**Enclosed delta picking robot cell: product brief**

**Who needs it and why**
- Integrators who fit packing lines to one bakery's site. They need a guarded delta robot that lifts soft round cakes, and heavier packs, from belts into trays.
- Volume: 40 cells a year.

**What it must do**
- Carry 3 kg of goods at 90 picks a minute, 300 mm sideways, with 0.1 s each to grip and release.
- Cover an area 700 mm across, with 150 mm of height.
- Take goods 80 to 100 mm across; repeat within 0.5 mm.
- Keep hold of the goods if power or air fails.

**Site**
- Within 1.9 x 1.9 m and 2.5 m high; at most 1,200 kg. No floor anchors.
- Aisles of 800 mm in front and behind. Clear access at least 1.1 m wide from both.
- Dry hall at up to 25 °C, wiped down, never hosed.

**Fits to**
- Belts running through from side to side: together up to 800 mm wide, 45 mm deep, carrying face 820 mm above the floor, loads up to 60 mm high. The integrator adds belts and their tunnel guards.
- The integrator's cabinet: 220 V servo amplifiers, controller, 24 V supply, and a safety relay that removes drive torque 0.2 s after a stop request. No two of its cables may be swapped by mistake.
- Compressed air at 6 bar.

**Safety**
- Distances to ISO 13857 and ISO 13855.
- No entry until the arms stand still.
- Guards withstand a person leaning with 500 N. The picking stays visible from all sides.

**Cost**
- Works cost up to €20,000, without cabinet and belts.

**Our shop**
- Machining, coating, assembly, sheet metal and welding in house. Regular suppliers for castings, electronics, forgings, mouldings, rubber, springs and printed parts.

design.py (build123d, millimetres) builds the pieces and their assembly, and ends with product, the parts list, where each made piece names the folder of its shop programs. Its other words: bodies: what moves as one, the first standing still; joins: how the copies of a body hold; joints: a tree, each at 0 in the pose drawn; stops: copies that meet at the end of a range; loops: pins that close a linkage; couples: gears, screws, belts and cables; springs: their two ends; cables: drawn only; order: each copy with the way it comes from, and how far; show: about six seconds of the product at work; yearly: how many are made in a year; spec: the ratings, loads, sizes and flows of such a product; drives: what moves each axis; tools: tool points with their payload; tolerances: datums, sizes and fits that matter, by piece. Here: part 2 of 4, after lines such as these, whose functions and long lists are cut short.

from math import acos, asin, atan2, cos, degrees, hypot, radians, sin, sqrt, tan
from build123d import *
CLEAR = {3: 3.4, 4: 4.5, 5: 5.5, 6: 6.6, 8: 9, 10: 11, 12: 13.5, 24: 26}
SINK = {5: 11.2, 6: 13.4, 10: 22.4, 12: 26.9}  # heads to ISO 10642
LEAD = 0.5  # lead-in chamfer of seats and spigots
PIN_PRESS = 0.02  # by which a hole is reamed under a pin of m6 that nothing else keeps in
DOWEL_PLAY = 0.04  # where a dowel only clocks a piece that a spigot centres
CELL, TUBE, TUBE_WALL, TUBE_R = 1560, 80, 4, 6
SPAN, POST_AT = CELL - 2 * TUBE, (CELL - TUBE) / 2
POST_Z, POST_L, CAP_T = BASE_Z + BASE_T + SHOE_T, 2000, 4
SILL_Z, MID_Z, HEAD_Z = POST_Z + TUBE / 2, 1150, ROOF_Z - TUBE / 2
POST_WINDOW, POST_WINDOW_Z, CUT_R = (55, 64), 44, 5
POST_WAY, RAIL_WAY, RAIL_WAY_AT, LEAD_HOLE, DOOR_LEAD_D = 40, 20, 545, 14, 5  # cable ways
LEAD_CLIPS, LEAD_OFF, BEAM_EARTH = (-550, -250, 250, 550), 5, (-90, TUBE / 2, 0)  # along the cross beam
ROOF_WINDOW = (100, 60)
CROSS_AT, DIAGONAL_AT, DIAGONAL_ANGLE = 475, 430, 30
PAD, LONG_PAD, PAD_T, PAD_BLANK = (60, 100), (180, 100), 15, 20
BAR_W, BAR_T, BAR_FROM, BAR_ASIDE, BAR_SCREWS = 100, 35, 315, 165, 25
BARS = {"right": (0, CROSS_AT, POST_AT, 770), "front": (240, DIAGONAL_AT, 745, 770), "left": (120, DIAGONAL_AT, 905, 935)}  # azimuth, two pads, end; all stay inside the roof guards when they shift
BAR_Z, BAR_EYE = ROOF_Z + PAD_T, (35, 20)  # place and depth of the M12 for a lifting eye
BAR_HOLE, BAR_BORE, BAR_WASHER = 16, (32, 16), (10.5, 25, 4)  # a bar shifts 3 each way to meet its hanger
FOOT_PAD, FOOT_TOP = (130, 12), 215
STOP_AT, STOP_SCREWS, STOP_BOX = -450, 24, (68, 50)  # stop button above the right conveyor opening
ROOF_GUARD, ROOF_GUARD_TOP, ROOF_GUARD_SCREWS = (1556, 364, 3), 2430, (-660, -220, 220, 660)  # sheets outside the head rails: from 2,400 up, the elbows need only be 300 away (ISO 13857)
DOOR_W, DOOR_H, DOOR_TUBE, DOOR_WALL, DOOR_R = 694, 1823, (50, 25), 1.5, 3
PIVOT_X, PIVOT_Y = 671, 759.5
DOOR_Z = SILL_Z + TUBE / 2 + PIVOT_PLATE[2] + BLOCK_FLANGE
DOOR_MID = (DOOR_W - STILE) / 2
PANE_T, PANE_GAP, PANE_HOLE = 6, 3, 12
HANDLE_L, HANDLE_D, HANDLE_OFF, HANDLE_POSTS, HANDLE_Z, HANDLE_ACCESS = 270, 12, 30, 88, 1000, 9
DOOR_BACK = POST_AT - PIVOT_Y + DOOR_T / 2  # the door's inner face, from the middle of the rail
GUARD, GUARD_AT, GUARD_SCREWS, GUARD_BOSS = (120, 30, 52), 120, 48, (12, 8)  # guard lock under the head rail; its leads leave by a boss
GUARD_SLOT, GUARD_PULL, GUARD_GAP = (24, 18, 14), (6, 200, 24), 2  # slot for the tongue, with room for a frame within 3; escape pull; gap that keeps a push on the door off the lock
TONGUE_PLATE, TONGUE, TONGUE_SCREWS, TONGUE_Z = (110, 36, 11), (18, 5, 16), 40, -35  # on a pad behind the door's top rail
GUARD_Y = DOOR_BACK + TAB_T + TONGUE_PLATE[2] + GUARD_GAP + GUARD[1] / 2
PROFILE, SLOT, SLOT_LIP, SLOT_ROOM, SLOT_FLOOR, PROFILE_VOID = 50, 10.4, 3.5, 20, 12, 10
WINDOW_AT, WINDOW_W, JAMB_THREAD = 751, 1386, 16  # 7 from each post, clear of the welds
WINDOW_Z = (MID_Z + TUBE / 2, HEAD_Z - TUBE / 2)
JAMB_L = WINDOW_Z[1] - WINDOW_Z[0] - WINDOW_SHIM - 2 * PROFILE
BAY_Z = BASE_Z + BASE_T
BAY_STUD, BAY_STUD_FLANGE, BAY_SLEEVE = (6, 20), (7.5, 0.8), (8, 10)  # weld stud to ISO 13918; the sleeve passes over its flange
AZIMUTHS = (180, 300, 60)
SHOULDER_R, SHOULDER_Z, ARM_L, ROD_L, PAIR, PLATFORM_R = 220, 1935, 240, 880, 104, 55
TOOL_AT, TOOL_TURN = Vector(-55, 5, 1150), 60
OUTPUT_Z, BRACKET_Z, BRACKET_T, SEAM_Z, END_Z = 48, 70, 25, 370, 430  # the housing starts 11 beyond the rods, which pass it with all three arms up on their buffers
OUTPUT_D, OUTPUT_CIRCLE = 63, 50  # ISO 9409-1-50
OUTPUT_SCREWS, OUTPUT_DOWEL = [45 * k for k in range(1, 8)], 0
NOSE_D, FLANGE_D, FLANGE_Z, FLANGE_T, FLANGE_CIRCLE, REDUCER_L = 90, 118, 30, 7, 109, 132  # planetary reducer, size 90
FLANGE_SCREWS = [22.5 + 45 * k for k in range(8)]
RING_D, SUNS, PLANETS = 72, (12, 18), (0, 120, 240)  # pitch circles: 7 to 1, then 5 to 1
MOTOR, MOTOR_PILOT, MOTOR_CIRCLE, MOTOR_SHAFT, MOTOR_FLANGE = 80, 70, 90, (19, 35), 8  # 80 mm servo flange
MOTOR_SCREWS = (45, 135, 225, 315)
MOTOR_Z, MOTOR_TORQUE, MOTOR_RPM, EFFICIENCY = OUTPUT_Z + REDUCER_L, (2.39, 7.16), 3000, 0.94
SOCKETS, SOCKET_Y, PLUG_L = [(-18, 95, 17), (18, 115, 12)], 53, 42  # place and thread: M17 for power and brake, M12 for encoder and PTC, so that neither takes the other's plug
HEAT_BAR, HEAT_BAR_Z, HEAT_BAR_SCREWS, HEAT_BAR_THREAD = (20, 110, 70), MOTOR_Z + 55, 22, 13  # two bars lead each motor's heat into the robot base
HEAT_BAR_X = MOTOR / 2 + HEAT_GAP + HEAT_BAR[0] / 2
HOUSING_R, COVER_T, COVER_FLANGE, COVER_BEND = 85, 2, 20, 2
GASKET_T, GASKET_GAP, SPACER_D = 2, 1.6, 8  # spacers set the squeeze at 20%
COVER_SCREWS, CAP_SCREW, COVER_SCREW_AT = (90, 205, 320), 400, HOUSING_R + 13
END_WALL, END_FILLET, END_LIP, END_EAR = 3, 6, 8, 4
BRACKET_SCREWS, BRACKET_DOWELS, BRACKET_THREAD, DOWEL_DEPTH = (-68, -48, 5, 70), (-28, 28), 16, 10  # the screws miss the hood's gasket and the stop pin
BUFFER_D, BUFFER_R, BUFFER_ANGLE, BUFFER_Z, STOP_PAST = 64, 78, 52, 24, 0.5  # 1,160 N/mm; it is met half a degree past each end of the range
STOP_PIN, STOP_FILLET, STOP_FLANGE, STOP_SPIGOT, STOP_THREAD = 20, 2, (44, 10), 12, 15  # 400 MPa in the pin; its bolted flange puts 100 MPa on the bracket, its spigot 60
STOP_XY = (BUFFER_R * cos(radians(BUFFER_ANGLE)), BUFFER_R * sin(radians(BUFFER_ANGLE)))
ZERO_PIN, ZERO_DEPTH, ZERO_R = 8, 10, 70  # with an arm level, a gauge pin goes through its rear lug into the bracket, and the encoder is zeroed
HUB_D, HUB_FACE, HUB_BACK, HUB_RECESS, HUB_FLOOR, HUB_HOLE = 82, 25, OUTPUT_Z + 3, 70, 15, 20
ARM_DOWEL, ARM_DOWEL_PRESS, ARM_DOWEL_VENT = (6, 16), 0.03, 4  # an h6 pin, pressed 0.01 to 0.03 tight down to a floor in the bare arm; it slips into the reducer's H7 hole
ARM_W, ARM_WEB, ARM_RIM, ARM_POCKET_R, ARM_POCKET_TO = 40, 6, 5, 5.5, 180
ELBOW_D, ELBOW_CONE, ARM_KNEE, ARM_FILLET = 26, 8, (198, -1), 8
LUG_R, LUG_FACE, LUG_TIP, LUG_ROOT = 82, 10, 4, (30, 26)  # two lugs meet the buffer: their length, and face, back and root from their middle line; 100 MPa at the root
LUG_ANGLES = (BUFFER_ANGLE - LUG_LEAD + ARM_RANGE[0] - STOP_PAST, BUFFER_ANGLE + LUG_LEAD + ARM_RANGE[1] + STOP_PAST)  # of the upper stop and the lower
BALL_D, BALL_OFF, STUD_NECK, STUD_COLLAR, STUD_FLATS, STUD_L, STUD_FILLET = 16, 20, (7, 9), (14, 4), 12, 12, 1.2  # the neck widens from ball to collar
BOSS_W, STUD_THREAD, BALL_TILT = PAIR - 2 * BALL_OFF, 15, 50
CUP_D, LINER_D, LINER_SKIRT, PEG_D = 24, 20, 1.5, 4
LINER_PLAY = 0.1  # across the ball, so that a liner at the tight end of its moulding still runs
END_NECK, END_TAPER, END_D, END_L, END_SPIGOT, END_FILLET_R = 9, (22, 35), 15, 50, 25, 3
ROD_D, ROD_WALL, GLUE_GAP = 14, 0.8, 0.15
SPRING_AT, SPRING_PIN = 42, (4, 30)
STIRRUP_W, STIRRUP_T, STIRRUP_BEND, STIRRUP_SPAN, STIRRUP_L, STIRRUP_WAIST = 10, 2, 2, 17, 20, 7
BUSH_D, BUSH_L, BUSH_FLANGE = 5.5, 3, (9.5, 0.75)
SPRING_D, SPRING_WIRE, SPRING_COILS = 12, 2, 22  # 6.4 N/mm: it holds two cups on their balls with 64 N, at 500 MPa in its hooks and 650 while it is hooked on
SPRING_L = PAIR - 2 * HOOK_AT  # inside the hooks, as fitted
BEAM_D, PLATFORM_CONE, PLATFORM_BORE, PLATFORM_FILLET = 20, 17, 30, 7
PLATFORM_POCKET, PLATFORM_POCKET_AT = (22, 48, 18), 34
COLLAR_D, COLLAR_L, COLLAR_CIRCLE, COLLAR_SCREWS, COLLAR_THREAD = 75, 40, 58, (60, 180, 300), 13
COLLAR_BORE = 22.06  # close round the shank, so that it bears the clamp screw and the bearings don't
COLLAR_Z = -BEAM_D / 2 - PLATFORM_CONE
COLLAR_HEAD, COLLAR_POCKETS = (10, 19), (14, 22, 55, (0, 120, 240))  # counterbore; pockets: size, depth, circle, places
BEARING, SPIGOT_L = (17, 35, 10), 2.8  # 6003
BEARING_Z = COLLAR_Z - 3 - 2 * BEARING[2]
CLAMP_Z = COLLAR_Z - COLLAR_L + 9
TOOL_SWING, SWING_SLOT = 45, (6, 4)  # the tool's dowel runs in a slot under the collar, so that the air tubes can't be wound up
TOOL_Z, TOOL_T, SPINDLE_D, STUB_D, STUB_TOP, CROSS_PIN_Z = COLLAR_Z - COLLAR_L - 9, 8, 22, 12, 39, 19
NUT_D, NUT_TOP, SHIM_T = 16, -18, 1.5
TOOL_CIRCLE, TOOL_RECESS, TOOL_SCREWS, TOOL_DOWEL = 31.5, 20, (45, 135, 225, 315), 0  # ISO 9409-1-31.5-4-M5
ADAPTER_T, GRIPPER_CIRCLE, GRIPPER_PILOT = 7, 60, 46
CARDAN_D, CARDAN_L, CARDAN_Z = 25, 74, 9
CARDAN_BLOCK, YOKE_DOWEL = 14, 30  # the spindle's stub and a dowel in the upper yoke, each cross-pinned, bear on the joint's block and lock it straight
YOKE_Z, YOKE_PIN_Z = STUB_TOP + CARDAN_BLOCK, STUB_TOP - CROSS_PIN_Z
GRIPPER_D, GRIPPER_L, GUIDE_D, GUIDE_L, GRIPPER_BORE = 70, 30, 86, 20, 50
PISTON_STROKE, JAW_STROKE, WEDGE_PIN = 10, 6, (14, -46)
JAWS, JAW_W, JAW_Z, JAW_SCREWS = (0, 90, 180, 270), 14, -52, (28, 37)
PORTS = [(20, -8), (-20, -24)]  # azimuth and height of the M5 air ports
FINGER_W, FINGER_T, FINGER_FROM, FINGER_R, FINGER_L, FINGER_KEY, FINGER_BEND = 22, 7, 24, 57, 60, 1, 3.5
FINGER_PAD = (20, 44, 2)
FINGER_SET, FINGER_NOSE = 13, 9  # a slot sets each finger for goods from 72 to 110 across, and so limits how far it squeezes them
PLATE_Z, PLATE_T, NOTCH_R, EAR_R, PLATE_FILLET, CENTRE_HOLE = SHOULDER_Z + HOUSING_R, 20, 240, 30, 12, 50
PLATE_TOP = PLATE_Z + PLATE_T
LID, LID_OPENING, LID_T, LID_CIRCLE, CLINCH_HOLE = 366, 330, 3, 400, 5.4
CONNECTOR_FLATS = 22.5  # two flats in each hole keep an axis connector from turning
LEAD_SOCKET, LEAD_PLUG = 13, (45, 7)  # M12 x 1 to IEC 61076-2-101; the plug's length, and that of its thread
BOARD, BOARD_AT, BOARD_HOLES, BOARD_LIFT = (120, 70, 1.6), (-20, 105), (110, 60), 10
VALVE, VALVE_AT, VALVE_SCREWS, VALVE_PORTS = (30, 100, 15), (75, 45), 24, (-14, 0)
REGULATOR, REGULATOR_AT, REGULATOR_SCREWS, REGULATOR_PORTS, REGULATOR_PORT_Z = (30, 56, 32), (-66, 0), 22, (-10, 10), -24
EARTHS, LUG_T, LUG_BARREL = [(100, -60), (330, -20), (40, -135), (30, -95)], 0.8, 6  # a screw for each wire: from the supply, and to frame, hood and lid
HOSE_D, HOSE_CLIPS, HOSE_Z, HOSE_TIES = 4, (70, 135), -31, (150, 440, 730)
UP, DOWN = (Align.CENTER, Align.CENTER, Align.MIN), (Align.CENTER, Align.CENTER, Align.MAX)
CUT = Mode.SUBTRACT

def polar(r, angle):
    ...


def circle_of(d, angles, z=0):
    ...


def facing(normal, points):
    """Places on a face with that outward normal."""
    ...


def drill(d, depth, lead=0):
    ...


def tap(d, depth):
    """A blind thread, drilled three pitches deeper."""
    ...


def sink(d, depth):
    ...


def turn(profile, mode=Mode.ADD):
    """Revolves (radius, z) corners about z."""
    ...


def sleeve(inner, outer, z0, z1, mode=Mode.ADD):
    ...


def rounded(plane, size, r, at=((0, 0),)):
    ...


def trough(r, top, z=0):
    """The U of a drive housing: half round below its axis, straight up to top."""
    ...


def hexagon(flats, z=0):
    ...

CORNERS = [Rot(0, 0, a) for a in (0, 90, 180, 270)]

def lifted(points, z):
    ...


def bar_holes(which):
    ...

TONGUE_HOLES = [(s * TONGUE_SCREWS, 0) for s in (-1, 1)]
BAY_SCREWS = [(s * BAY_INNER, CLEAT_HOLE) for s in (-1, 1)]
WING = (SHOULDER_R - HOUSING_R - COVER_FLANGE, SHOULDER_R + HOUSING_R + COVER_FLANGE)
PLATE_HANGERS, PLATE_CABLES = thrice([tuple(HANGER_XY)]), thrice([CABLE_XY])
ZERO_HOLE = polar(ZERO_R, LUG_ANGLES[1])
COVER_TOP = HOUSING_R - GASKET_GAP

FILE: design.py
def make_end_cap():
    front, lip = SEAM_Z + 0.5, HOUSING_R - COVER_T - 0.4
    with BuildPart() as p:
        extrude(trough(HOUSING_R, COVER_TOP, front), END_Z - front)
        fillet(p.faces().sort_by(Axis.Z)[-1].edges().sort_by(Axis.Y)[:-1], END_FILLET)
        extrude(trough(lip, COVER_TOP - 6, front), -END_LIP)
        with Locations((0, COVER_TOP - END_EAR / 2, front)):
            Box(2 * (HOUSING_R + COVER_FLANGE), END_EAR, END_Z - END_FILLET - front, align=UP)
        extrude(trough(HOUSING_R - END_WALL, COVER_TOP, front + END_WALL), END_Z - front - 2 * END_WALL - 1, mode=CUT)
        extrude(trough(lip - END_WALL, COVER_TOP, front + END_WALL), -END_LIP - END_WALL, mode=CUT)
        with facing((0, 1, 0), [(s * COVER_SCREW_AT, COVER_TOP, CAP_SCREW) for s in (-1, 1)]):
            drill(CLEAR[4] + 0.5, END_EAR)
    return p.part


def make_cover_gasket():
    """Flat, in the frame of its drive, from the shoulder axis."""
    with BuildPart() as p:
        with BuildSketch():
            with Locations((0, -BRACKET_Z)):
                Rectangle(WING[1] - WING[0], END_Z - BRACKET_Z, align=(Align.CENTER, Align.MAX))
                Rectangle(2 * (HOUSING_R - COVER_T), END_Z - BRACKET_Z - 8, align=(Align.CENTER, Align.MAX), mode=CUT)
            with Locations(*[(s * COVER_SCREW_AT, -z) for s in (-1, 1) for z in (*COVER_SCREWS, CAP_SCREW)]):
                Circle(SPACER_D / 2, mode=CUT)
        extrude(amount=GASKET_T)
    return p.part


def tangent(centre_x, r, point, side):
    """Where a line from point touches the circle about (centre_x, 0)."""
    x, y = point[0] - centre_x, point[1]
    a = atan2(y, x) + side * acos(r / hypot(x, y))
    return centre_x + r * cos(a), r * sin(a)


def arm_outline():
    hub, eye = HUB_D / 2, ELBOW_D / 2
    lean = degrees(acos((hub - eye) / ARM_L))
    with BuildSketch() as outline:
        Circle(hub)
        with Locations((ARM_L, 0)):
            Circle(eye)
        Polygon(tangent(0, hub, ARM_KNEE, -1), ARM_KNEE, tangent(ARM_L, eye, ARM_KNEE, 1),
                (ARM_L + polar(eye, lean)[0], polar(eye, lean)[1]), polar(hub, lean), align=None)
        fillet(outline.vertices().sort_by_distance(ARM_KNEE)[0], 60)  # the hollow clears the spring, even with all three arms deep in their buffers
    return outline.sketch


def arm_pocket(z):
    with BuildSketch(Plane.XY.offset(z)) as pocket:
        add(arm_outline())
        offset(amount=-ARM_RIM)
        Rectangle(ARM_POCKET_TO, HUB_D, align=(Align.MIN, Align.CENTER), mode=Mode.INTERSECT)
        Circle(LUG_R + 10 if z > 0 else HUB_D / 2 + 1, mode=CUT)  # on the reducer's side it starts beyond the lug
        fillet(pocket.vertices(), ARM_POCKET_R)
    return pocket.sketch


def hub_outline(z=0):
    with BuildSketch(Plane.XY.offset(z)) as outline:
        Circle(HUB_D / 2)
        for angle, s in zip(LUG_ANGLES, (1, -1)):
            Polygon(*[(0, s * LUG_FACE), (LUG_ROOT[0], -s * LUG_ROOT[1]), (LUG_R, -s * LUG_TIP), (LUG_R, s * LUG_FACE)][::s], align=None, rotation=angle)
        fillet([v for v in outline.vertices() if hypot(v.X, v.Y) > LUG_R], 3)
        fillet([v for v in outline.vertices() if abs(v.Y) > 1 and abs(hypot(v.X, v.Y) - HUB_D / 2) < 0.01], ARM_FILLET + 0.5)
    return outline.sketch


def make_upper_arm():
    half, boss, eye = ARM_W / 2, BOSS_W / 2, ELBOW_D / 2
    tip = eye - ELBOW_CONE * tan(radians(30))
    with BuildPart() as p:
        extrude(hub_outline(half), HUB_BACK - half)
        with BuildSketch(Plane.XY.offset(half)):
            Circle(HUB_D / 2)
        extrude(amount=-half - HUB_FACE)
        extrude(arm_outline(), half, both=True)
        with Locations((ARM_L, 0)):
            Cylinder(eye, 2 * (boss - ELBOW_CONE))
        for side in (-1, 1):
            extrude(arm_pocket(side * half), -side * (ARM_W - ARM_WEB) / 2, mode=CUT)
            with facing((0, 0, side), [(ARM_L, 0, side * boss)]):
                Cone(eye, tip, ELBOW_CONE, align=DOWN)
                tap(8, STUD_THREAD)
        with Locations((0, 0, HUB_BACK)):
            drill(OUTPUT_D + 0.03, HUB_BACK - OUTPUT_Z, LEAD)
            drill(HUB_HOLE, HUB_BACK)
        with Locations((*ZERO_HOLE, HUB_BACK)):
            drill(ZERO_PIN, HUB_BACK - half)
        with facing((0, 0, -1), [(0, 0, -HUB_FACE)]):
            drill(HUB_RECESS, HUB_FACE + HUB_FLOOR)
        with Locations(*circle_of(OUTPUT_CIRCLE, OUTPUT_SCREWS, OUTPUT_Z)):
            drill(CLEAR[6], OUTPUT_Z)
        with Locations(*circle_of(OUTPUT_CIRCLE, [OUTPUT_DOWEL], OUTPUT_Z)):
            drill(ARM_DOWEL[0] - ARM_DOWEL_PRESS, DOWEL_DEPTH - LEAD, LEAD)
            drill(ARM_DOWEL[0] - 0.2, DOWEL_DEPTH)
            drill(ARM_DOWEL_VENT, OUTPUT_Z)
    return p.part


# ======== Ball joints and rods
def neck_blend(ball, neck, r):
    """A fillet r between a ball and its neck: distance of its centre along the neck, and where it touches the ball (radius, distance)."""
    along = sqrt((ball + r) ** 2 - (neck + r) ** 2)
    return along, ((neck + r) * ball / (ball + r), along * ball / (ball + r))


STUD_RELIEF = (6.2, 2)


def make_ball_stud():
    """The shoulder lies at z = 0, the ball above it."""
    ball, neck, root, f, (collar, t) = BALL_D / 2, STUD_NECK[0] / 2, STUD_NECK[1] / 2, STUD_FILLET, STUD_COLLAR
    along, (r, down) = neck_blend(ball, neck, f)
    with BuildPart() as p:
        with BuildSketch(Plane.XZ):
            with BuildLine():
                Polyline((0, BALL_OFF + ball), (0, -STUD_L), (3.1, -STUD_L), (4, 0.9 - STUD_L), (4, -STUD_RELIEF[1]), (STUD_RELIEF[0] / 2, -STUD_RELIEF[1]),
                         (STUD_RELIEF[0] / 2, 0), (collar / 2, 0), (collar / 2, t), (root + f, t))
                RadiusArc((root + f, t), (root, t + f), f)
                Line((root, t + f), (neck, BALL_OFF - along))
                RadiusArc((neck, BALL_OFF - along), (r, BALL_OFF - down), f)
                ThreePointArc((r, BALL_OFF - down), (ball, BALL_OFF), (0, BALL_OFF + ball))
            make_face()
        revolve(axis=Axis.Z)
        with Locations(*[(0, s * (STUD_FLATS + collar) / 2, 0) for s in (-1, 1)]):
            Box(collar, collar, t, align=UP, mode=CUT)
    return p.part


END_SPIGOT_D = ROD_D - 2 * ROD_WALL - 2 * GLUE_GAP


def turned_rod_end():
    cup, neck, spigot, tail = CUP_D / 2, END_NECK / 2, END_SPIGOT_D / 2, END_L + END_SPIGOT
    along, touch = neck_blend(cup, neck, END_FILLET_R)
    with BuildPart() as p:
        with BuildSketch(Plane.XZ):
            with BuildLine():
                ThreePointArc((0, -cup), (cup, 0), touch)
                RadiusArc(touch, (neck, along), END_FILLET_R)
                Polyline((neck, along), (neck, END_TAPER[0]), (END_D / 2, END_TAPER[1]), (END_D / 2, END_L), (spigot, END_L),
                         (spigot, tail - LEAD), (spigot - LEAD, tail), (0, tail), (0, -cup))
            make_face()
        revolve(axis=Axis.Z)
    return p.part


def make_rod_end():
    """About the middle of its ball: the shank points along z, the cup opens toward -x."""
    cup = CUP_D / 2
    with BuildPart() as p:
        add(turned_rod_end())
        with facing((1, 0, 0), [(-LINER_SKIRT, 0, 0)]):
            drill(CUP_D + 1, cup)
        with facing((1, 0, 0), [(0, 0, 0)]):
            drill(LINER_D, LINER_SKIRT)  # backs the liner up to its lip
        with facing((1, 0, 0), [(cup, 0, 0)]):
            drill(PEG_D, cup)
        Sphere(LINER_D / 2, rotation=(0, 90, 0), mode=CUT)
        with facing((0, 1, 0), [(0, END_D / 2, SPRING_AT)]):
            drill(SPRING_PIN[0] - PIN_PRESS, END_D)
    return p.part


def liner_seat():
    r = (BALL_D + LINER_PLAY) / 2
    with BuildPart() as p:
        with Locations((0, 0, -LINER_PLAY / 2)):
            Sphere(r, arc_size1=0, align=UP)
            Cylinder(r, LINER_SKIRT - LINER_PLAY / 2, align=DOWN)
    return p.part


def make_cup_liner():
    """About the middle of the ball, which the spring keeps on the floor of its seat."""
    with BuildPart() as p:
        Sphere(LINER_D / 2, arc_size1=0, align=UP)
        with Locations((0, 0, CUP_D / 2 - 0.3)):
            Cylinder(PEG_D / 2 + 0.04, 3, align=DOWN)  # holds it for fitting; in use the ball keeps it in
        Cylinder(LINER_D / 2, LINER_SKIRT, align=DOWN)
        add(liner_seat(), mode=CUT)
    return p.part


def make_rod_tube():
    with BuildPart() as p:
        sleeve(ROD_D - 2 * ROD_WALL, ROD_D, 0, ROD_L - 2 * END_L)
    return p.part


def make_spring_stirrup():
    """About the middle of its pin, which lies along y; the spring pulls toward -x."""
    t, r, half = STIRRUP_T, STIRRUP_BEND, STIRRUP_SPAN / 2
    with BuildPart() as p:
        with BuildSketch() as section:
            for inset, mode in ((0, Mode.ADD), (t, CUT)):
                with Locations((inset - STIRRUP_L, 0)):
                    RectangleRounded(2 * STIRRUP_L, 2 * (half + t - inset), r + t - inset, align=(Align.MIN, Align.CENTER), mode=mode)
        extrude(amount=STIRRUP_W / 2, both=True)
        with BuildSketch(Plane.XZ):
            Rectangle(STIRRUP_L, STIRRUP_W, align=(Align.MAX, Align.CENTER))
            Circle(STIRRUP_W / 2)
            Circle(BUSH_D / 2, mode=CUT)
        extrude(amount=half + t, both=True, mode=Mode.INTERSECT)
        with facing((-1, 0, 0), [(-STIRRUP_L, 0, s * STIRRUP_W / 2) for s in (-1, 1)]):
            drill(STIRRUP_W - STIRRUP_WAIST, t)  # notches keep the hook in the middle
    return p.part


def make_stirrup_bush():
    """The back of its flange lies on z = 0."""
    with BuildPart() as p:
        sleeve(SPRING_PIN[0] + 0.05, BUSH_FLANGE[0], -BUSH_FLANGE[1], 0)
        sleeve(SPRING_PIN[0] + 0.05, BUSH_D + 0.04, 0, BUSH_L - BUSH_FLANGE[1])
    return p.part


def make_rod_spring():
    with BuildPart() as p:
        sleeve(SPRING_D - 2 * SPRING_WIRE, SPRING_D, 0, SPRING_L)
    return p.part


# ======== Platform and tool
def platform_outline(z=0):
    with BuildSketch(Plane.XY.offset(z)) as outline:
        with PolarLocations(0, 3):
            Rectangle(PLATFORM_R + BEAM_D / 2, BOSS_W, align=(Align.MIN, Align.CENTER))
        fillet(outline.vertices().sort_by_distance((0, 0, 0))[:3], PLATFORM_FILLET)
    return outline.sketch


def make_platform():
    r, spigot = BEAM_D / 2, BEARING[1] / 2 - 0.02
    with BuildPart() as p:
        turn([(0, COLLAR_Z), (COLLAR_D / 2, COLLAR_Z), (COLLAR_D / 2 + PLATFORM_CONE, -r), (2 * PLATFORM_R, -r), (2 * PLATFORM_R, r), (0, r)])
        extrude(platform_outline(r), COLLAR_Z - r, mode=Mode.INTERSECT)
        with PolarLocations(PLATFORM_R, 3):
            Box(BEAM_D, BOSS_W, BEAM_D, align=(Align.MIN, Align.CENTER, Align.CENTER), mode=CUT)
            Cylinder(r, BOSS_W, rotation=(90, 0, 0))
        turn([(0, COLLAR_Z), (spigot, COLLAR_Z), (spigot, COLLAR_Z - SPIGOT_L + LEAD), (spigot - LEAD, COLLAR_Z - SPIGOT_L), (0, COLLAR_Z - SPIGOT_L)])
        sleeve(0, PLATFORM_BORE, COLLAR_Z - SPIGOT_L, r, CUT)
        extrude(platform_pockets(r), -PLATFORM_POCKET[2], mode=CUT)
        with Locations(*circle_of(COLLAR_CIRCLE, COLLAR_SCREWS, r)):
            drill(CLEAR[5], r - COLLAR_Z)
            drill(*COLLAR_HEAD)
        with Locations(*PLATFORM_STUDS):
            tap(8, STUD_THREAD)
    return p.part


def platform_pockets(z=0):
    with BuildSketch(Plane.XY.offset(z)) as pockets:
        with PolarLocations(PLATFORM_POCKET_AT, 3):
            RectangleRounded(*PLATFORM_POCKET[:2], 6)
    return pockets.sketch


PLATFORM_STUDS = [Rot(0, 0, a) * Pos(PLATFORM_R, s * BOSS_W / 2, 0) * Rot(-90 * s, 0, 0) for a in (0, 120, 240) for s in (-1, 1)]


def swing_slot(z=0):
    ends = TOOL_SWING - degrees(asin((SWING_SLOT[0] - 5) / TOOL_CIRCLE))
    with BuildSketch(Plane.XY.offset(z)) as slot:
        SlotArc(CenterArc((0, 0), TOOL_CIRCLE / 2, TOOL_DOWEL - ends, 2 * ends, mode=Mode.PRIVATE), SWING_SLOT[0])
    return slot.sketch


def make_collar():
    r, top, bottom, seat = COLLAR_D / 2, COLLAR_Z, COLLAR_Z - COLLAR_L, BEARING[1] / 2
    with BuildPart() as p:
        turn([(COLLAR_BORE / 2, bottom), (r - LEAD, bottom), (r, bottom + LEAD), (r, top), (seat + LEAD, top), (seat, top - LEAD), (seat, BEARING_Z),
              (PLATFORM_BORE / 2, BEARING_Z), (PLATFORM_BORE / 2, BEARING_Z - 1), (COLLAR_BORE / 2, BEARING_Z - 1)])
        with Locations(*circle_of(COLLAR_CIRCLE, COLLAR_SCREWS, top)):
            tap(5, COLLAR_THREAD)
        with Locations(*circle_of(*COLLAR_POCKETS[2:], top)):
            drill(*COLLAR_POCKETS[:2])
        extrude(swing_slot(bottom), SWING_SLOT[1], dir=(0, 0, 1), mode=CUT)
        with facing((1, 0, 0), [(r, 0, CLAMP_Z)]):
            drill(6, r)
            drill(CLEAR[6], 10)
    return p.part


NUT_Z = BEARING_Z + 2 * BEARING[2]
NUT_RELIEF = (14.4, 2)


def make_tool_spindle():
    r, shank, seat, nut, stub, back = COLLAR_D / 2, SPINDLE_D / 2, BEARING[0] / 2 + 0.005, NUT_D / 2, STUB_D / 2 - 0.01, TOOL_Z + TOOL_T
    with BuildPart() as p:
        turn([(0, TOOL_Z), (r - LEAD, TOOL_Z), (r, TOOL_Z + LEAD), (r, back - LEAD), (r - LEAD, back), (shank, back),
              (shank, BEARING_Z - LEAD), (shank - LEAD, BEARING_Z), (seat, BEARING_Z),
              (seat, NUT_Z - 1), (nut, NUT_Z - 0.5), (nut, NUT_TOP - 0.7), (nut - 0.7, NUT_TOP), (stub, NUT_TOP), (stub, STUB_TOP - LEAD), (stub - LEAD, STUB_TOP), (0, STUB_TOP)])
        sleeve(NUT_RELIEF[0], BEARING[0], NUT_Z - 0.5, NUT_Z - 0.5 + NUT_RELIEF[1], CUT)
        with facing((0, 0, -1), [(0, 0, TOOL_Z)]):
            drill(TOOL_RECESS, 4, LEAD)
        with Locations(*circle_of(TOOL_CIRCLE, (*TOOL_SCREWS, TOOL_DOWEL), back)):
            drill(5, TOOL_T)
        with facing((1, 0, 0), [(stub, 0, CROSS_PIN_Z)]):
            drill(4 - PIN_PRESS, STUB_D)
    return p.part


def make_yoke_dowel():
    r = STUB_D / 2 - 0.01
    with BuildPart() as p:
        turn([(0, 0), (r - LEAD, 0), (r, LEAD), (r, YOKE_DOWEL - LEAD), (r - LEAD, YOKE_DOWEL), (0, YOKE_DOWEL)])
        with facing((0, 1, 0), [(0, r, YOKE_PIN_Z)]):
            drill(4 - PIN_PRESS, STUB_D)
    return p.part


def make_gripper_adapter():
    """The gripper lies on z = 0."""
    r, t, pilot = COLLAR_D / 2, ADAPTER_T, TOOL_RECESS / 2 - 0.02
    with BuildPart() as p:
        turn([(0, -1.5), (GRIPPER_PILOT / 2 - LEAD, -1.5), (GRIPPER_PILOT / 2 - 0.02, LEAD - 1.5), (GRIPPER_PILOT / 2 - 0.02, 0), (r - LEAD, 0), (r, LEAD), (r, t - LEAD), (r - LEAD, t),
              (pilot, t), (pilot, t + 3 - LEAD), (pilot - LEAD, t + 3), (0, t + 3)])
        with facing((0, 0, -1), circle_of(TOOL_CIRCLE, TOOL_SCREWS, -1.5)):
            sink(5, t + 1.5)
        with Locations(*circle_of(TOOL_CIRCLE, [TOOL_DOWEL], t)):
            drill(5 + DOWEL_PLAY, t + 1.5)
        with Locations(*circle_of(GRIPPER_CIRCLE, TOOL_SCREWS, t)):
            drill(4, t)
    return p.part


def finger_outline():
    """Side view: x outward from the tool axis, y up from the face of the jaw."""
    out, top, under = FINGER_R + FINGER_T, FINGER_KEY, FINGER_KEY - FINGER_T
    with BuildSketch() as outline:
        Polygon((FINGER_FROM, top), (FINGER_FROM, under), (FINGER_R, under), (FINGER_R, -FINGER_L), (out - 4, -FINGER_L), (out, 12 - FINGER_L), (out, top), align=None)
        fillet(outline.vertices().sort_by_distance((FINGER_R, under))[0], FINGER_BEND)
        fillet(outline.vertices().sort_by_distance((out, top))[0], FINGER_T - 1)
    return outline.sketch


def finger_slot():
    with BuildSketch() as slot:
        with Locations(((sum(JAW_SCREWS) + FINGER_SET) / 2, 0)):
            SlotCenterToCenter(JAW_SCREWS[1] - JAW_SCREWS[0] + FINGER_SET, CLEAR[4])
    return slot.sketch


def finger_corners():
    """What is cut off the inner end, so that four fingers can stand close together."""
    cut = (FINGER_W - FINGER_NOSE) / 2
    return [[(FINGER_FROM, s * FINGER_NOSE / 2), (FINGER_FROM + cut, s * FINGER_W / 2), (FINGER_FROM, s * FINGER_W / 2)][::s] for s in (-1, 1)]


def make_finger():
    with BuildPart() as p:
        with BuildSketch(Plane.XZ):
            add(finger_outline())
        extrude(amount=FINGER_W / 2, both=True)
        Box(4 * FINGER_R, JAW_W + 0.1, FINGER_KEY, align=UP, mode=CUT)  # keys on the jaw
        extrude(finger_slot(), -FINGER_T, mode=CUT)
        with BuildSketch():
            for corner in finger_corners():
                Polygon(*corner, align=None)
        extrude(amount=FINGER_T, both=True, mode=CUT)
    return p.part


def make_finger_pad():
    with BuildPart() as p:
        extrude(rounded(Plane.XY, FINGER_PAD, 3), FINGER_PAD[2])
    return p.part


# ======== Bought: planetary reducer, from its output face
ORBITS = [(RING_D + sun) / 4 for sun in SUNS]
OUTPUT_BEARINGS, PLANET_Z, CLAMP_AT = (13, 32), (78, 51), (15, 5, 118)


def make_reducer_housing():
    rear = FLANGE_Z + FLANGE_T
    with BuildPart() as p:
        turn([(40, 6), (NOSE_D / 2 - LEAD, 6), (NOSE_D / 2, 6 + LEAD), (NOSE_D / 2, FLANGE_Z), (FLANGE_D / 2, FLANGE_Z), (FLANGE_D / 2, rear), (47.5, rear), (47.5, 100), (0, 100), (0, 6)])
        with BuildSketch(Plane.XY.offset(100)):
            Rectangle(MOTOR, MOTOR)
            Circle(50.5, mode=Mode.INTERSECT)
        extrude(amount=REDUCER_L - 100)
        turn([(0, 6), (40, 6), (40, 45), (RING_D / 2 + 0.2, 45), (RING_D / 2 + 0.2, 94), (23.5, 94), (23.5, 108), (28, 108), (28, REDUCER_L - 4), (MOTOR_PILOT / 2, REDUCER_L - 4),
              (MOTOR_PILOT / 2, REDUCER_L - 1.6), (37.6, REDUCER_L - 1.6), (37.6, REDUCER_L), (0, REDUCER_L)], CUT)
        with Locations(*circle_of(FLANGE_CIRCLE, FLANGE_SCREWS, rear)):
            drill(CLEAR[5], FLANGE_T)
        with Locations(*circle_of(MOTOR_CIRCLE, MOTOR_SCREWS, REDUCER_L)):
            drill(5, 15)
        with facing((0, 1, 0), [(CLAMP_AT[0], MOTOR / 2, CLAMP_AT[2])]):
            drill(10, 26)  # the key reaches the clamp screw here
    return p.part

def make_reducer_output():
    with BuildPart() as p:
        turn([(15.75, 0), (OUTPUT_D / 2 - LEAD, 0), (OUTPUT_D / 2, LEAD), (OUTPUT_D / 2, 13), (27.5, 13), (27.5, 45), (34, 45), (34, 50), (0, 50), (0, 8), (15.75, 8)])
        with Locations(*circle_of(2 * ORBITS[1], PLANETS, 50)):
            Cylinder(5, 19, align=UP)
        with facing((0, 0, -1), circle_of(OUTPUT_CIRCLE, OUTPUT_SCREWS)):
            drill(6, 12.5)
        with facing((0, 0, -1), circle_of(OUTPUT_CIRCLE, [OUTPUT_DOWEL])):
            drill(6, 7)
    return p.part


def ring(inner, outer, width):
    with BuildPart() as p:
        sleeve(inner, outer, 0, width)
    return p.part


def sealed_bearing(inner, outer, width):
    step = (outer - inner) / 4
    with BuildPart() as p:
        sleeve(inner + 0.06, outer, 0, width)
        for z in (0, width - 1):
            sleeve(inner + step, outer - step, z, z + 1, CUT)
    return p.part


def make_output_bearing():
    return sealed_bearing(55, 80, 13)


def make_input_bearing():
    return sealed_bearing(25, 47, 12)


def make_output_seal():
    with BuildPart() as p:
        turn([(40.1, 0), (40.1, 6.5), (38, 6.5), (38, 2), (34, 2), (33.5, 6), (OUTPUT_D / 2 - 0.9, 5), (32.5, 0)])  # the lip as it is before fitting
    return p.part


def make_second_planet():
    return ring(10, (RING_D - SUNS[1]) / 2, 17)


def make_first_planet():
    return ring(10, (RING_D - SUNS[0]) / 2, 14)


def make_first_carrier():
    with BuildPart() as p:
        turn([(0, 50.1), (SUNS[1] / 2 - 0.1, 50.1), (SUNS[1] / 2 - 0.1, 70), (RING_D / 2 + 0.1, 70), (RING_D / 2 + 0.1, 77), (0, 77)])
        with Locations(*circle_of(2 * ORBITS[0], PLANETS, 77)):
            Cylinder(5, 15, align=UP)
    return p.part


def make_reducer_input():
    floor = REDUCER_L - MOTOR_SHAFT[1] - 1
    with BuildPart() as p:
        turn([(0, 77.5), (SUNS[0] / 2 - 0.1, 77.5), (SUNS[0] / 2 - 0.1, 93), (12.5, 93), (12.5, 107), (15, 107), (15, 111), (22, 111), (22, 125), (MOTOR_SHAFT[0] / 2, 125), (MOTOR_SHAFT[0] / 2, floor), (0, floor)])
        with Locations((16, 0, 111)):
            Box(16, 1.5, 30, mode=CUT)  # slit of the clamp hub
        with facing((0, 1, 0), [CLAMP_AT]):
            Cylinder(4.5, 20, align=UP, mode=CUT)
            drill(CLEAR[5], CLAMP_AT[1])
            drill(5, 22)
    return p.part


# ======== Bought: servo motor, from its flange face
def make_motor_frame():
    with BuildPart() as p:
        with BuildSketch():
            Rectangle(MOTOR, MOTOR)
            Circle(52, mode=Mode.INTERSECT)
        extrude(amount=125)
        with Locations(*circle_of(MOTOR_CIRCLE + 6, MOTOR_SCREWS, 125)):
            drill(17, 125 - MOTOR_FLANGE)
        sleeve(0, MOTOR_PILOT, -3, 0)
        turn([(0, -3), (11, -3), (11, 2), (23.5, 2), (23.5, 18), (37, 18), (37, 88), (17.5, 88), (17.5, 101), (34, 101), (34, 125), (0, 125)], CUT)
        with Locations(*circle_of(MOTOR_CIRCLE, MOTOR_SCREWS, MOTOR_FLANGE)):
            drill(CLEAR[5], MOTOR_FLANGE)
        for x, z, d in SOCKETS:  # angled sockets
            with Locations((x, SOCKET_Y - 2, z)):
                Box(20, 2 * (SOCKET_Y - 2 - MOTOR / 2), 18)
            with Locations((x, SOCKET_Y, z - 9)):
                Cylinder(d / 2, 10, align=DOWN)
    return p.part


def make_motor_stator():
    with BuildPart() as p:
        turn([(22, 28), (25, 28), (25, 21), (35, 21), (35, 28), (37, 28), (37, 78), (35, 78), (35, 85), (25, 85), (25, 78), (22, 78)])
    return p.part


def make_motor_rotor():
    r, long = MOTOR_SHAFT[0] / 2, MOTOR_SHAFT[1]
    with BuildPart() as p:
        turn([(0, -long), (r - LEAD, -long), (r, LEAD - long), (r, -3), (10, -3), (10, 16), (12.5, 16), (12.5, 28), (21.5, 28), (21.5, 78), (10, 78), (10, 89), (7.5, 89), (7.5, 122), (4.5, 122), (4.5, 138), (0, 138)])
    return p.part


def make_motor_front_bearing():
    return sealed_bearing(20, 47, 14)


def make_motor_rear_bearing():
    return sealed_bearing(15, 35, 11)


def make_motor_brake():
    with BuildPart() as p:
        turn([(7.7, 101), (34, 101), (34, 114), (30, 114), (30, 118), (34, 118), (34, 121), (7.7, 121)])
    return p.part


def make_motor_encoder():
    with BuildPart() as p:
        turn([(4.7, 125), (36, 125), (36, 147), (33, 150), (0, 150), (0, 139), (4.7, 139)])
        turn([(24, 128), (33.5, 128), (33.5, 145), (31, 147.5), (0, 147.5), (0, 143), (24, 143)], CUT)
    return p.part


def motor_plug(d):
    """Its coupling nut ends at z = 0; the cable leaves at -z."""
    r = d / 2
    with BuildPart() as p:
        turn([(r, 0), (r + 2, 0), (r + 2, -14), (r + 0.5, -15), (r + 0.5, 8 - PLUG_L), (r - 2, -PLUG_L), (0, -PLUG_L), (0, -9), (r, -9)])
    return p.part


def make_stop_buffer():
    bore, end, back = STOP_PIN / 2 - 0.3, BUFFER_Z - BRACKET_Z, -STOP_FLANGE[1]
    with BuildPart() as p:
        turn([(bore, end), (BUFFER_D / 2, end), (BUFFER_D / 2, back), (bore + STOP_FILLET, back), (bore, back - STOP_FILLET)])
    return p.part


# ======== Bought: four-jaw gripper, from its mounting face; drawn open
def jaw_section(x, play=0):
    with BuildSketch(Plane.YZ.offset(x)) as section:
        with Locations((0, -38 + play)):
            Rectangle(JAW_W + 2 * play, -38 - JAW_Z + 2 * play, align=(Align.CENTER, Align.MAX))
            Rectangle(JAW_W + 6 + 2 * play, 6 + 2 * play, align=(Align.CENTER, Align.MAX))
    return section.sketch


def make_gripper_body():
    r, guide, bottom = GRIPPER_D / 2, GUIDE_D / 2, -GRIPPER_L - GUIDE_L
    with BuildPart() as p:
        turn([(0, -2), (GRIPPER_PILOT / 2, -2), (GRIPPER_PILOT / 2, 0), (r, 0), (r, -GRIPPER_L), (guide - 4, -GRIPPER_L), (guide, -GRIPPER_L - 5), (guide, bottom), (0, bottom)])
        turn([(0, -6), (GRIPPER_BORE / 2, -6), (GRIPPER_BORE / 2, -26), (6.05, -26), (6.05, -31), (18.5, -31), (18.5, bottom), (0, bottom)], CUT)
        for a in JAWS:
            extrude(Rot(0, 0, a) * jaw_section(0, 0.05), guide + 1, mode=CUT)
        with PolarLocations(13, len(JAWS)), Locations((0, 0, -31)):
            Box(26, 6.4, 8, align=DOWN, mode=CUT)
        with facing((0, 0, -1), circle_of(GRIPPER_CIRCLE, TOOL_SCREWS, bottom)):
            drill(CLEAR[4], -bottom)
            drill(8, GUIDE_L + 1)
        with Locations(*circle_of(GUIDE_D + 6, TOOL_SCREWS, -GRIPPER_L)):
            drill(14, GUIDE_L)
        with PolarLocations(r, 2, 60), Locations((0, 0, -2)):
            Box(6, 5, 20, align=DOWN, mode=CUT)  # grooves for position switches
        with Locations(*[air_port(k) for k in (0, 1)]):
            drill(5, 5)
            drill(2, r - GRIPPER_BORE / 2 + 1)
    return p.part


def air_port(k):
    return Rot(0, 0, PORTS[k][0]) * Pos(GRIPPER_D / 2, 0, PORTS[k][1]) * Rot(0, 90, 0)


def make_gripper_piston():
    r, z = WEDGE_PIN
    with BuildPart() as p:
        turn([(0, -6 - PISTON_STROKE), (GRIPPER_BORE / 2 - 0.05, -6 - PISTON_STROKE), (GRIPPER_BORE / 2 - 0.05, -26), (6, -26), (6, z + 4), (17.5, z + 4), (17.5, z - 3.5), (0, z - 3.5)])
        with PolarLocations(r, len(JAWS)), Locations((0, 0, z)):
            Box(2 * (r - 3.4), 6.4, 8, mode=CUT)
            Cylinder(2, 6.4, rotation=(90, 0, 0))
    return p.part


def make_gripper_jaw():
    r, z = WEDGE_PIN
    with BuildPart() as p:
        extrude(jaw_section(FINGER_FROM), GUIDE_D / 2 - FINGER_FROM)
        with BuildSketch(Plane.XZ):
            Polygon((r - 4.3, z - 3.7), (25, z - 3.7), (25, -32), (r + 4, -32), (r - 4.3, z + 0.3), align=None)
            with Locations((r + JAW_STROKE / 2, z + PISTON_STROKE / 2)):
                SlotCenterToCenter(hypot(JAW_STROKE, PISTON_STROKE), 4.1, rotation=degrees(atan2(PISTON_STROKE, JAW_STROKE)), mode=CUT)
        extrude(amount=3, both=True)
        with facing((0, 0, -1), [(x, 0, JAW_Z) for x in JAW_SCREWS]):
            drill(4, 9)
    return p.part


def make_air_fitting():
    with BuildPart() as p:
        extrude(hexagon(8), 4)
        turn([(0, -4), (2.5, -4), (2.5, 0), (3.9, 0), (3.9, 14), (0, 14)])
        turn([(0, -4), (1, -4), (1, 5), (HOSE_D / 2, 5), (HOSE_D / 2, 14), (0, 14)], CUT)
    return p.part


def make_universal_joint():
    """DIN 808, 25 x 12. The robot has no fourth axis to drive it, so it is locked and moves as one piece."""
    r, mid = CARDAN_D / 2, CARDAN_L / 2
    with BuildPart() as p:
        for way, turned in ((1, 0), (-1, 90)):
            with BuildPart(mode=Mode.PRIVATE) as yoke:
                turn([(0, -mid), (r - 1, -mid), (r, 1 - mid), (r, 8), (0, 8)])
                with BuildSketch(Plane.YZ):
                    Circle(7.5)
                    Polygon((-r, -mid), (r, -mid), (r, -15), (7.5, 0), (-7.5, 0), (-r, -15), align=None)
                extrude(amount=r, both=True, mode=Mode.INTERSECT)
                with Locations((0, 0, -13)):
                    Box(15.5, CARDAN_D, mid, align=UP, mode=CUT)
                Cylinder(3.5, CARDAN_D + 1, rotation=(0, 90, 0))
                sleeve(0, STUB_D, -mid, -13, CUT)
                with facing((1, 0, 0), [(r, 0, CROSS_PIN_Z - CARDAN_Z - mid)]):
                    drill(4, CARDAN_D)
            with Locations(Pos(0, 0, mid) * Rot(90 - 90 * way, 0, turned)):
                add(yoke.part)
        with Locations((0, 0, mid)):
            Box(CARDAN_BLOCK, CARDAN_BLOCK, CARDAN_BLOCK)
    return p.part


# ======== Bought: fittings of the cell
def make_foot_pad():
    r, t = FOOT_PAD[0] / 2, FOOT_PAD[1]
    with BuildPart() as p:
        turn([(0, 0), (r - 1, 0), (r, 1), (r, t - 2), (r - 2, t), (0, t)])
    return p.part


def make_foot_stem():
    t = FOOT_PAD[1]
    with BuildPart() as p:
        turn([(0, t), (45, t), (43, t + 6), (35, t + 16), (23, t + 24), (12, t + 24), (12, FOOT_TOP - 2), (10, FOOT_TOP), (0, FOOT_TOP)])
        extrude(hexagon(36, t + 24), 16)
    return p.part


def make_door_handle():
    with BuildPart() as p:
        with Locations((0, -HANDLE_OFF, 0)):
            Cylinder(HANDLE_D / 2, HANDLE_L)
        chamfer(p.edges().filter_by(GeomType.CIRCLE), 1)
        with facing((0, 1, 0), [(0, 0, s * HANDLE_POSTS) for s in (-1, 1)]):
            Cylinder(5, HANDLE_OFF, align=DOWN)
            drill(4, 14)
    return p.part


def make_guard_lock():
    """It hangs from z = 0 on two M4 screws, and is drawn with its bolt drawn back."""
    with BuildPart() as p:
        extrude(rounded(Plane.XY, GUARD, 2), -GUARD[2])
        Cylinder(GUARD_BOSS[0] / 2, GUARD_BOSS[1], align=UP)
        with Locations((0, -GUARD[1] / 2, TONGUE_Z)):
            Box(GUARD_SLOT[0], 2 * GUARD_SLOT[1], GUARD_SLOT[2], mode=CUT)
        with Locations((0, 0, -GUARD[2])):
            Cylinder(GUARD_PULL[0] / 2, GUARD_PULL[1], align=DOWN)
        with Locations((0, 0, -GUARD[2] - GUARD_PULL[1])):
            Cylinder(GUARD_PULL[2] / 2, 15, align=DOWN)
        with facing((0, 0, -1), [(s * GUARD_SCREWS, 0, -GUARD[2]) for s in (-1, 1)]):
            drill(CLEAR[4], GUARD[2])
            drill(8, GUARD[2] - 14)
    return p.part


def make_lock_tongue():
    with BuildPart() as p:
        extrude(rounded(Plane.XY, TONGUE_PLATE, 3), TONGUE_PLATE[2])
        with Locations((0, 0, TONGUE_PLATE[2])):
            Box(*TONGUE, align=UP)
        with Locations((0, 0, TONGUE_PLATE[2] + 9)):
            Cylinder(4, 2 * TONGUE[1], rotation=(90, 0, 0), mode=CUT)  # for the bolt
        with Locations(*lifted(TONGUE_HOLES, TONGUE_PLATE[2])):
            sink(5, TONGUE_PLATE[2])
    return p.part


def make_stop_box():
    side, high = STOP_BOX
    with BuildPart() as p:
        extrude(rounded(Plane.XY, (side, side), 6), high)
        with Locations(*[(s * STOP_SCREWS, 0, high) for s in (-1, 1)]):
            drill(CLEAR[4], high)
            drill(8, high - 14)
    return p.part


def make_stop_button():
    with BuildPart() as p:
        turn([(0, 0), (14, 0), (14, 14), (20, 16), (20, 23), (15, 27), (0, 29)])
    return p.part


# ======== Bought: wiring and air
def panel_part(thread, inside, flats, outside, bore=0):
    """A round part for a hole in a panel at z = 0: threaded tail, hexagon, and (diameter, length) in front."""
    with BuildPart() as p:
        sleeve(0, thread, -inside, 0)
        extrude(hexagon(flats), 3.5)
        sleeve(0, outside[0], 3.5, outside[1])
        if bore:
            sleeve(0, bore, -inside, outside[1], CUT)
    return p.part


def axis_connector(coding):
    with BuildPart() as p:
        add(panel_part(24, 18, 30, (23, 24)))
        with Locations(*[(0, s * (CONNECTOR_FLATS + 3.8) / 2, 0) for s in (-1, 1)]):
            Box(24, 4, 18, align=DOWN, mode=CUT)
        with Locations((0, 0, 24)):
            drill(20, 14)
        with Locations(*[Rot(0, 0, a) * Pos(10, 0, 10) for a in (0, coding)]):
            Box(3, 3, 14, align=UP)  # main key and coding key
    return p.part


def make_control_connector():
    with BuildPart() as p:
        add(panel_part(20, 16, 24, (17, 20)))
        with Locations((0, 0, 20)):
            drill(14, 11)
        with Locations((7, 0, 9)):
            Box(2, 2, 11, align=UP)  # key
    return p.part


def lead_socket(coding):
    with BuildPart() as p:
        add(panel_part(12, 9, 15, (12, LEAD_SOCKET)))
        with Locations((0, 0, LEAD_SOCKET)):
            drill(8.4, 8)
        with Locations(Rot(0, 0, coding) * Pos(4.2, 0, LEAD_SOCKET - 8)):
            Box(2, 1.5, 8, align=UP)  # key
    return p.part


def make_lead_plug():
    """The socket's end lies at z = 0; the lead leaves at +z."""
    long, nut = LEAD_PLUG
    with BuildPart() as p:
        turn([(6, -nut), (9, -nut), (9, 4), (8, 5), (8, long - nut - 8), (5, long - nut), (0, long - nut), (0, 0), (6, 0)])
    return p.part


def make_air_bulkhead():
    return panel_part(12, 16, 15, (12, 12), 6)


def make_release_button():
    return panel_part(12, 20, 15, (9, 8))


def make_centre_grommet():  # its barb is drawn as a tight shank
    with BuildPart() as p:
        r = CENTRE_HOLE / 2
        turn([(0, 2), (r + 4, 2), (r + 4, 0), (r + 0.2, 0), (r + 0.2, -9), (r - 1, -10), (0, -10)])
        for y, d in ((REGULATOR_PORTS[0], 6.2), (10, 4.2)):
            with Locations((0, y, 2)):
                drill(d, 12)
    return p.part


def make_rail_grommet():  # its barb is drawn as a tight shank
    r, bore = RAIL_WAY / 2, DOOR_LEAD_D / 2 + 0.2
    with BuildPart() as p:
        turn([(bore, 2), (r + 3, 2), (r + 3, 0), (r + 0.2, 0), (r + 0.2, -6), (r - 1, -7), (bore, -7)])
    return p.part


def make_window_edging():  # a U strip, drawn with its outer lip only
    with BuildPart() as p:
        extrude(rounded(Plane.XY, [v + 6 for v in ROOF_WINDOW], CUT_R + 3), 1.5)
        extrude(rounded(Plane.XY, [v + 0.4 for v in ROOF_WINDOW], CUT_R + 0.2), -6)
        extrude(rounded(Plane.XY, [v - 4 for v in ROOF_WINDOW], CUT_R - 2), 6, both=True, mode=CUT)
    return p.part


def make_lead_clip():
    with BuildPart() as p:
        extrude(rounded(Plane.XY, (14, 14), 2), 2)
        extrude(rounded(Plane.XY, (6, 8), 1), LEAD_OFF + 4)
        with facing((1, 0, 0), [(3, 0, LEAD_OFF)]):
            drill(DOOR_LEAD_D + 0.4, 6)
    return p.part


def make_air_valve():
    with BuildPart() as p:
        extrude(rounded(Plane.XY, VALVE, 2), -VALVE[2])
        with Locations(*[(0, s * VALVE_SCREWS, 0) for s in (-1, 1)]):
            drill(CLEAR[3], VALVE[2])
        for way, ports in ((1, VALVE_PORTS), (-1, (-10,))):
            with facing((way, 0, 0), [(way * VALVE[0] / 2, y, -VALVE[2] / 2) for y in ports]):
                Cylinder(5, 6, align=UP)
    return p.part


def make_air_regulator():
    with BuildPart() as p:
        extrude(rounded(Plane.XY, REGULATOR, 2), -REGULATOR[2])
        turn([(0, -REGULATOR[2]), (9, -REGULATOR[2]), (9, -REGULATOR[2] - 8), (12, -REGULATOR[2] - 8), (11, -REGULATOR[2] - 26), (0, -REGULATOR[2] - 26)])  # knob
        with facing((0, 0, -1), [(0, s * REGULATOR_SCREWS, -REGULATOR[2]) for s in (-1, 1)]):
            drill(CLEAR[3], REGULATOR[2])
            drill(6.5, REGULATOR[2] - VALVE[2])
        with facing((1, 0, 0), [(REGULATOR[0] / 2, y, REGULATOR_PORT_Z) for y in REGULATOR_PORTS]):
            Cylinder(5, 6, align=UP)
    return p.part


def make_earth_lug():
    with BuildPart() as p:
        with BuildSketch():
            Circle(4.5)
            Rectangle(10, 4, align=(Align.MIN, Align.CENTER))
            Circle(2.15, mode=CUT)
        extrude(amount=LUG_T)
        with Locations((12, 0, LUG_BARREL / 2)):
            Cylinder(LUG_BARREL / 2, 8, rotation=(0, 90, 0))
    return p.part


def make_board_spacer():
    with BuildPart() as p:
        extrude(hexagon(5.5), BOARD_LIFT)
        sleeve(0, 3, -6, 0)
        with Locations((0, 0, BOARD_LIFT)):
            drill(3, 7)
    return p.part


def make_hose_clip():
    """Stuck on the web of an arm, from which it points to -z."""
    tall = -HOSE_Z - ARM_WEB / 2
    with BuildPart() as p:
        extrude(rounded(Plane.XY, (14, 14), 2), -2)
        extrude(rounded(Plane.XY, (6, 13), 1), -tall - 4)
        with facing((1, 0, 0), [(3, s * 2.5, -tall) for s in (-1, 1)]):
            drill(HOSE_D + 0.4, 6)
    return p.part


def make_hose_tie():
    with BuildPart() as p:
        with BuildSketch():
            Circle(ROD_D / 2 + 0.8)
            with Locations((0, ROD_D / 2 + HOSE_D)):
                SlotOverall(2 * HOSE_D + 3.6, HOSE_D + 2.4, rotation=90)
                SlotOverall(2 * HOSE_D + 2, HOSE_D + 0.8, rotation=90, mode=CUT)
            Circle(ROD_D / 2, mode=CUT)
        extrude(amount=1.25, both=True)
    return p.part


# ======== Standard parts
def screw_body(d, length, head, key, top):
    """head: corners of the head, from the shank outward."""
    end = min(0.12 * d, 0.6)
    with BuildPart() as p:
        turn([(0, -length), (d / 2 - end, -length), (d / 2, end - length), *head, (0, top)])
        extrude(hexagon(key, top), -0.45 * d, mode=CUT)
    return p.part


def cap_screw(d, length):
    r, key = {3: (2.75, 2.5), 4: (3.5, 3), 5: (4.25, 4), 6: (5, 5), 8: (6.5, 6), 10: (8, 8)}[d]
    return screw_body(d, length, [(d / 2, 0), (r, 0), (r, 0.9 * d), (0.9 * r, d)], key, d)


def button_screw(d, length, head=0):
    r, k = head / 2 or 0.95 * d, 0.55 * d
    return screw_body(d, length, [(d / 2, 0), (r, 0), (r, 0.15 * k), (0.86 * d, 0.4 * k), (0.4 * d, k)], 0.6 * d, k)


def sunk_screw(d, length):
    return screw_body(d, length, [(d / 2, (d - SINK[d]) / 2), (SINK[d] / 2, 0)], 0.6 * d, 0)


def set_screw(d, length):
    return screw_body(d, length, [(d / 2, 0)], d / 2, 0)


def tapping_screw(d, length):
    return screw_body(d, length, [(d / 2, 0), (3.75, 0), (3.75, 1.6), (2.4, 2.8)], 2.5, 2.8)


def thin_nut(d, flats, high):
    with BuildPart() as p:
        extrude(hexagon(flats), high)
        turn([(d / 2, 0), (flats / 2, 0), (0.58 * flats, 0.06 * flats), (0.58 * flats, high - 0.06 * flats), (flats / 2, high), (d / 2, high)], Mode.INTERSECT)
    return p.part


def clinch_nut():
    with BuildPart() as p:
        turn([(2, -0.9), (CLINCH_HOLE / 2, -0.9), (CLINCH_HOLE / 2, 0), (3.95, 0), (3.95, 2), (2, 2)])
    return p.part


def clinch_stud(d, length):
    c = 0.12 * d
    with BuildPart() as p:
        turn([(0, 0), (d / 2, 0), (d / 2, length - c), (d / 2 - c, length), (0, length)])
    return p.part


def weld_stud(d, length):
    c, r, t = 0.1 * d, BAY_STUD_FLANGE[0] / 2, BAY_STUD_FLANGE[1]
    with BuildPart() as p:
        turn([(0, 0), (r, 0), (r, t), (d / 2, t), (d / 2, length - c), (d / 2 - c, length), (0, length)])
    return p.part


def lock_nut(d=4):
    flats, body, high, collar, crown = {4: (7, 3.2, 5, 3.3, 2.8), 6: (10, 5.2, 7, 4.7, 4)}[d]
    with BuildPart() as p:
        add(thin_nut(d, flats, body))
        turn([(d / 2, body), (collar, body), (crown, high), (d / 2, high)])
    return p.part


def dowel(d, length):
    c = d / 10
    with BuildPart() as p:
        turn([(0, 0), (d / 2 - c, 0), (d / 2, c), (d / 2, length - c), (d / 2 - c, length), (0, length)])
    return p.part


def o_ring(bore, cord):
    with BuildPart() as p:
        Torus((bore + cord) / 2, cord / 2)
    return p.part


# ======== Where things stand
def arm_angle(tool, azimuth):
    """The shoulder angle that puts the platform at tool."""
    p = Vector(tool).rotate(Axis.Z, -azimuth)
    out, down = p.X + PLATFORM_R - SHOULDER_R, SHOULDER_Z - p.Z
    reach = (ARM_L ** 2 + out ** 2 + down ** 2 + p.Y ** 2 - ROD_L ** 2) / (2 * ARM_L)
    return degrees(atan2(down, out) - acos(reach / hypot(out, down)))


def rod_ends(k, side):
    """The places of a rod's upper and lower end: z along the rod, x toward the back of the cup."""
    upper = (ARMS[k] * Pos(ARM_L, 0, -side * PAIR / 2)).position
    lower = TOOL_AT + Vector(PLATFORM_R, side * PAIR / 2).rotate(Axis.Z, AZIMUTHS[k])
    along, outward = (lower - upper).normalized(), Vector(0, side).rotate(Axis.Z, AZIMUTHS[k])
    back = outward - along * outward.dot(along)
    return Plane(upper, back, along).location, Plane(lower, back, -along).location


def stirrup_swings(tool):
    """By how much each stirrup is turned on its pin, to lie along the line of its balls."""
    tilts = [degrees(asin(Vector(tool).rotate(Axis.Z, -a).Y / ROD_L)) for a in AZIMUTHS]
    return [side * end * tilt for tilt in tilts for side in (-1, 1) for end in (-1, 1)]


FLIP, ON_EDGE = Rot(0, 180, 0), Rot(90, 0, 0)
FRONT, RIGHT, REAR, LEFT = [c * Pos(0, -POST_AT) for c in CORNERS]
POSTS = [Pos(i * POST_AT, j * POST_AT, POST_Z) * Rot(0, 0, 90 - 90 * j) for j in (-1, 1) for i in (-1, 1)]
DIAGONALS = [Pos(0, 0, HEAD_Z) * Rot(a, 0, 0) * Rot(0, 0, -DIAGONAL_ANGLE) * Pos(0, -DIAGONAL_AT) for a in (0, 180)]
BAR_AT = {which: Rot(0, 0, bar[0]) * Pos(0, BAR_ASIDE, BAR_Z) for which, bar in BARS.items()}
PADS = [BAR_AT[which] * Pos(BARS[which][k], 0, -PAD_T) for which, k in (("right", 1), ("right", 2), ("front", 1), ("left", 1))]
LONG_PADS = [Pos((BAR_AT[which] * Pos(BARS[which][2], 0, -PAD_T)).position) for which in ("front", "left")]
BAR_SEATS = [BAR_AT[which] * Pos(*hole, BAR_T - BAR_BORE[1]) for which in BARS for hole in bar_holes(which)]
HANGERS = [Pos(x, y, PLATE_TOP) for x, y in PLATE_HANGERS]
CROSS_BEAM = Pos(CROSS_AT, 0, HEAD_Z) * Rot(0, 0, 90)
STOP_PLACE = RIGHT * Pos(STOP_AT, -TUBE / 2, MID_Z) * ON_EDGE

DOORS = [(side * Pos(-hand * PIVOT_X, POST_AT - PIVOT_Y, DOOR_Z), hand) for side in (FRONT, REAR) for hand in (1, -1)]
LIGHTS = [door * Pos(hand * DOOR_MID, 0, DOOR_H / 2) * ON_EDGE for door, hand in DOORS]
LOCKS = [door * Pos(hand * 2 * DOOR_MID, 0, 0) for door, hand in DOORS]
PIVOTS = [place for door, _ in DOORS for place in (door * Pos(0, 0, SILL_Z + TUBE / 2 - DOOR_Z), door * Pos(0, 0, HEAD_Z - TUBE / 2 - DOOR_Z) * FLIP)]
LINTELS = [(side * Pos(0, 0, HEAD_Z - TUBE / 2), -hand) for side in (FRONT, REAR) for hand in (1, -1)]
GUARDS = [lintel * Pos(s * GUARD_AT, GUARD_Y) for lintel, s in LINTELS]
TONGUES = [lintel * Pos(s * GUARD_AT, DOOR_BACK, TONGUE_Z) * Rot(-90, 0, 0) for lintel, s in LINTELS]
DOOR_STOPS = [place for side in (FRONT, REAR) for place in (side * Pos(0, DOOR_BACK, SILL_Z + TUBE / 2), side * Pos(0, DOOR_BACK, HEAD_Z - TUBE / 2) * FLIP)]
ROOF_GUARDS = [side * Pos(0, -TUBE / 2, ROOF_GUARD_TOP - ROOF_GUARD[1] / 2) * ON_EDGE for side in (FRONT, RIGHT, REAR, LEFT)]
WINDOWS = [side * Pos(0, POST_AT - WINDOW_AT, WINDOW_Z[0]) for side in (LEFT, RIGHT)]
WINDOW_RAILS = [place for w in WINDOWS for place in (w * Pos(0, 0, PROFILE / 2), w * Pos(0, 0, 1.5 * PROFILE + JAMB_L) * FLIP)]  # z toward the pane
WINDOW_MIDS = [w * Pos(0, 0, PROFILE + JAMB_L / 2) for w in WINDOWS]
FACIAS = [w * Pos(0, -PROFILE / 2, (WINDOW_Z[1] - WINDOW_Z[0]) / 2) * ON_EDGE for w in WINDOWS]
BAYS = [side * Pos(0, TUBE / 2 + PANE_T, BAY_Z) * ON_EDGE for side in (LEFT, RIGHT)]  # on the pane's inner face
CLEATS = [bay * Pos(x, 0) * Rot(-90, 0, 0) for bay in BAYS for x, _ in BAY_SCREWS]

ANGLES = [arm_angle(TOOL_AT, a) for a in AZIMUTHS]
AXES = [Rot(0, 0, a) * Pos(SHOULDER_R, 0, SHOULDER_Z) * ON_EDGE for a in AZIMUTHS]
ARMS = [axis * Rot(0, 0, -angle) for axis, angle in zip(AXES, ANGLES)]
REDUCERS = [a * Pos(0, 0, OUTPUT_Z) * Rot(0, 0, 180) for a in AXES]  # clamp screw downward, so that a motor is changed in place
OUTPUTS, MOTORS = [a * Pos(0, 0, OUTPUT_Z) for a in ARMS], [a * Pos(0, 0, MOTOR_Z) for a in AXES]
STOP_PINS = [a * Pos(*STOP_XY, BRACKET_Z) for a in AXES]
HEAT_BARS = [a * Pos(s * HEAT_BAR_X, HOUSING_R, HEAT_BAR_Z) * Rot(0, 90 - 90 * s, 0) for a in AXES for s in (-1, 1)]  # x away from the motor
RODS = [rod_ends(k, side) for k in range(3) for side in (-1, 1)]
SWINGS = stirrup_swings(TOOL_AT)
STIRRUPS = [RODS[j // 2][j % 2] * Pos(0, 0, SPRING_AT) * Rot(0, swing, 0) for j, swing in enumerate(SWINGS)]
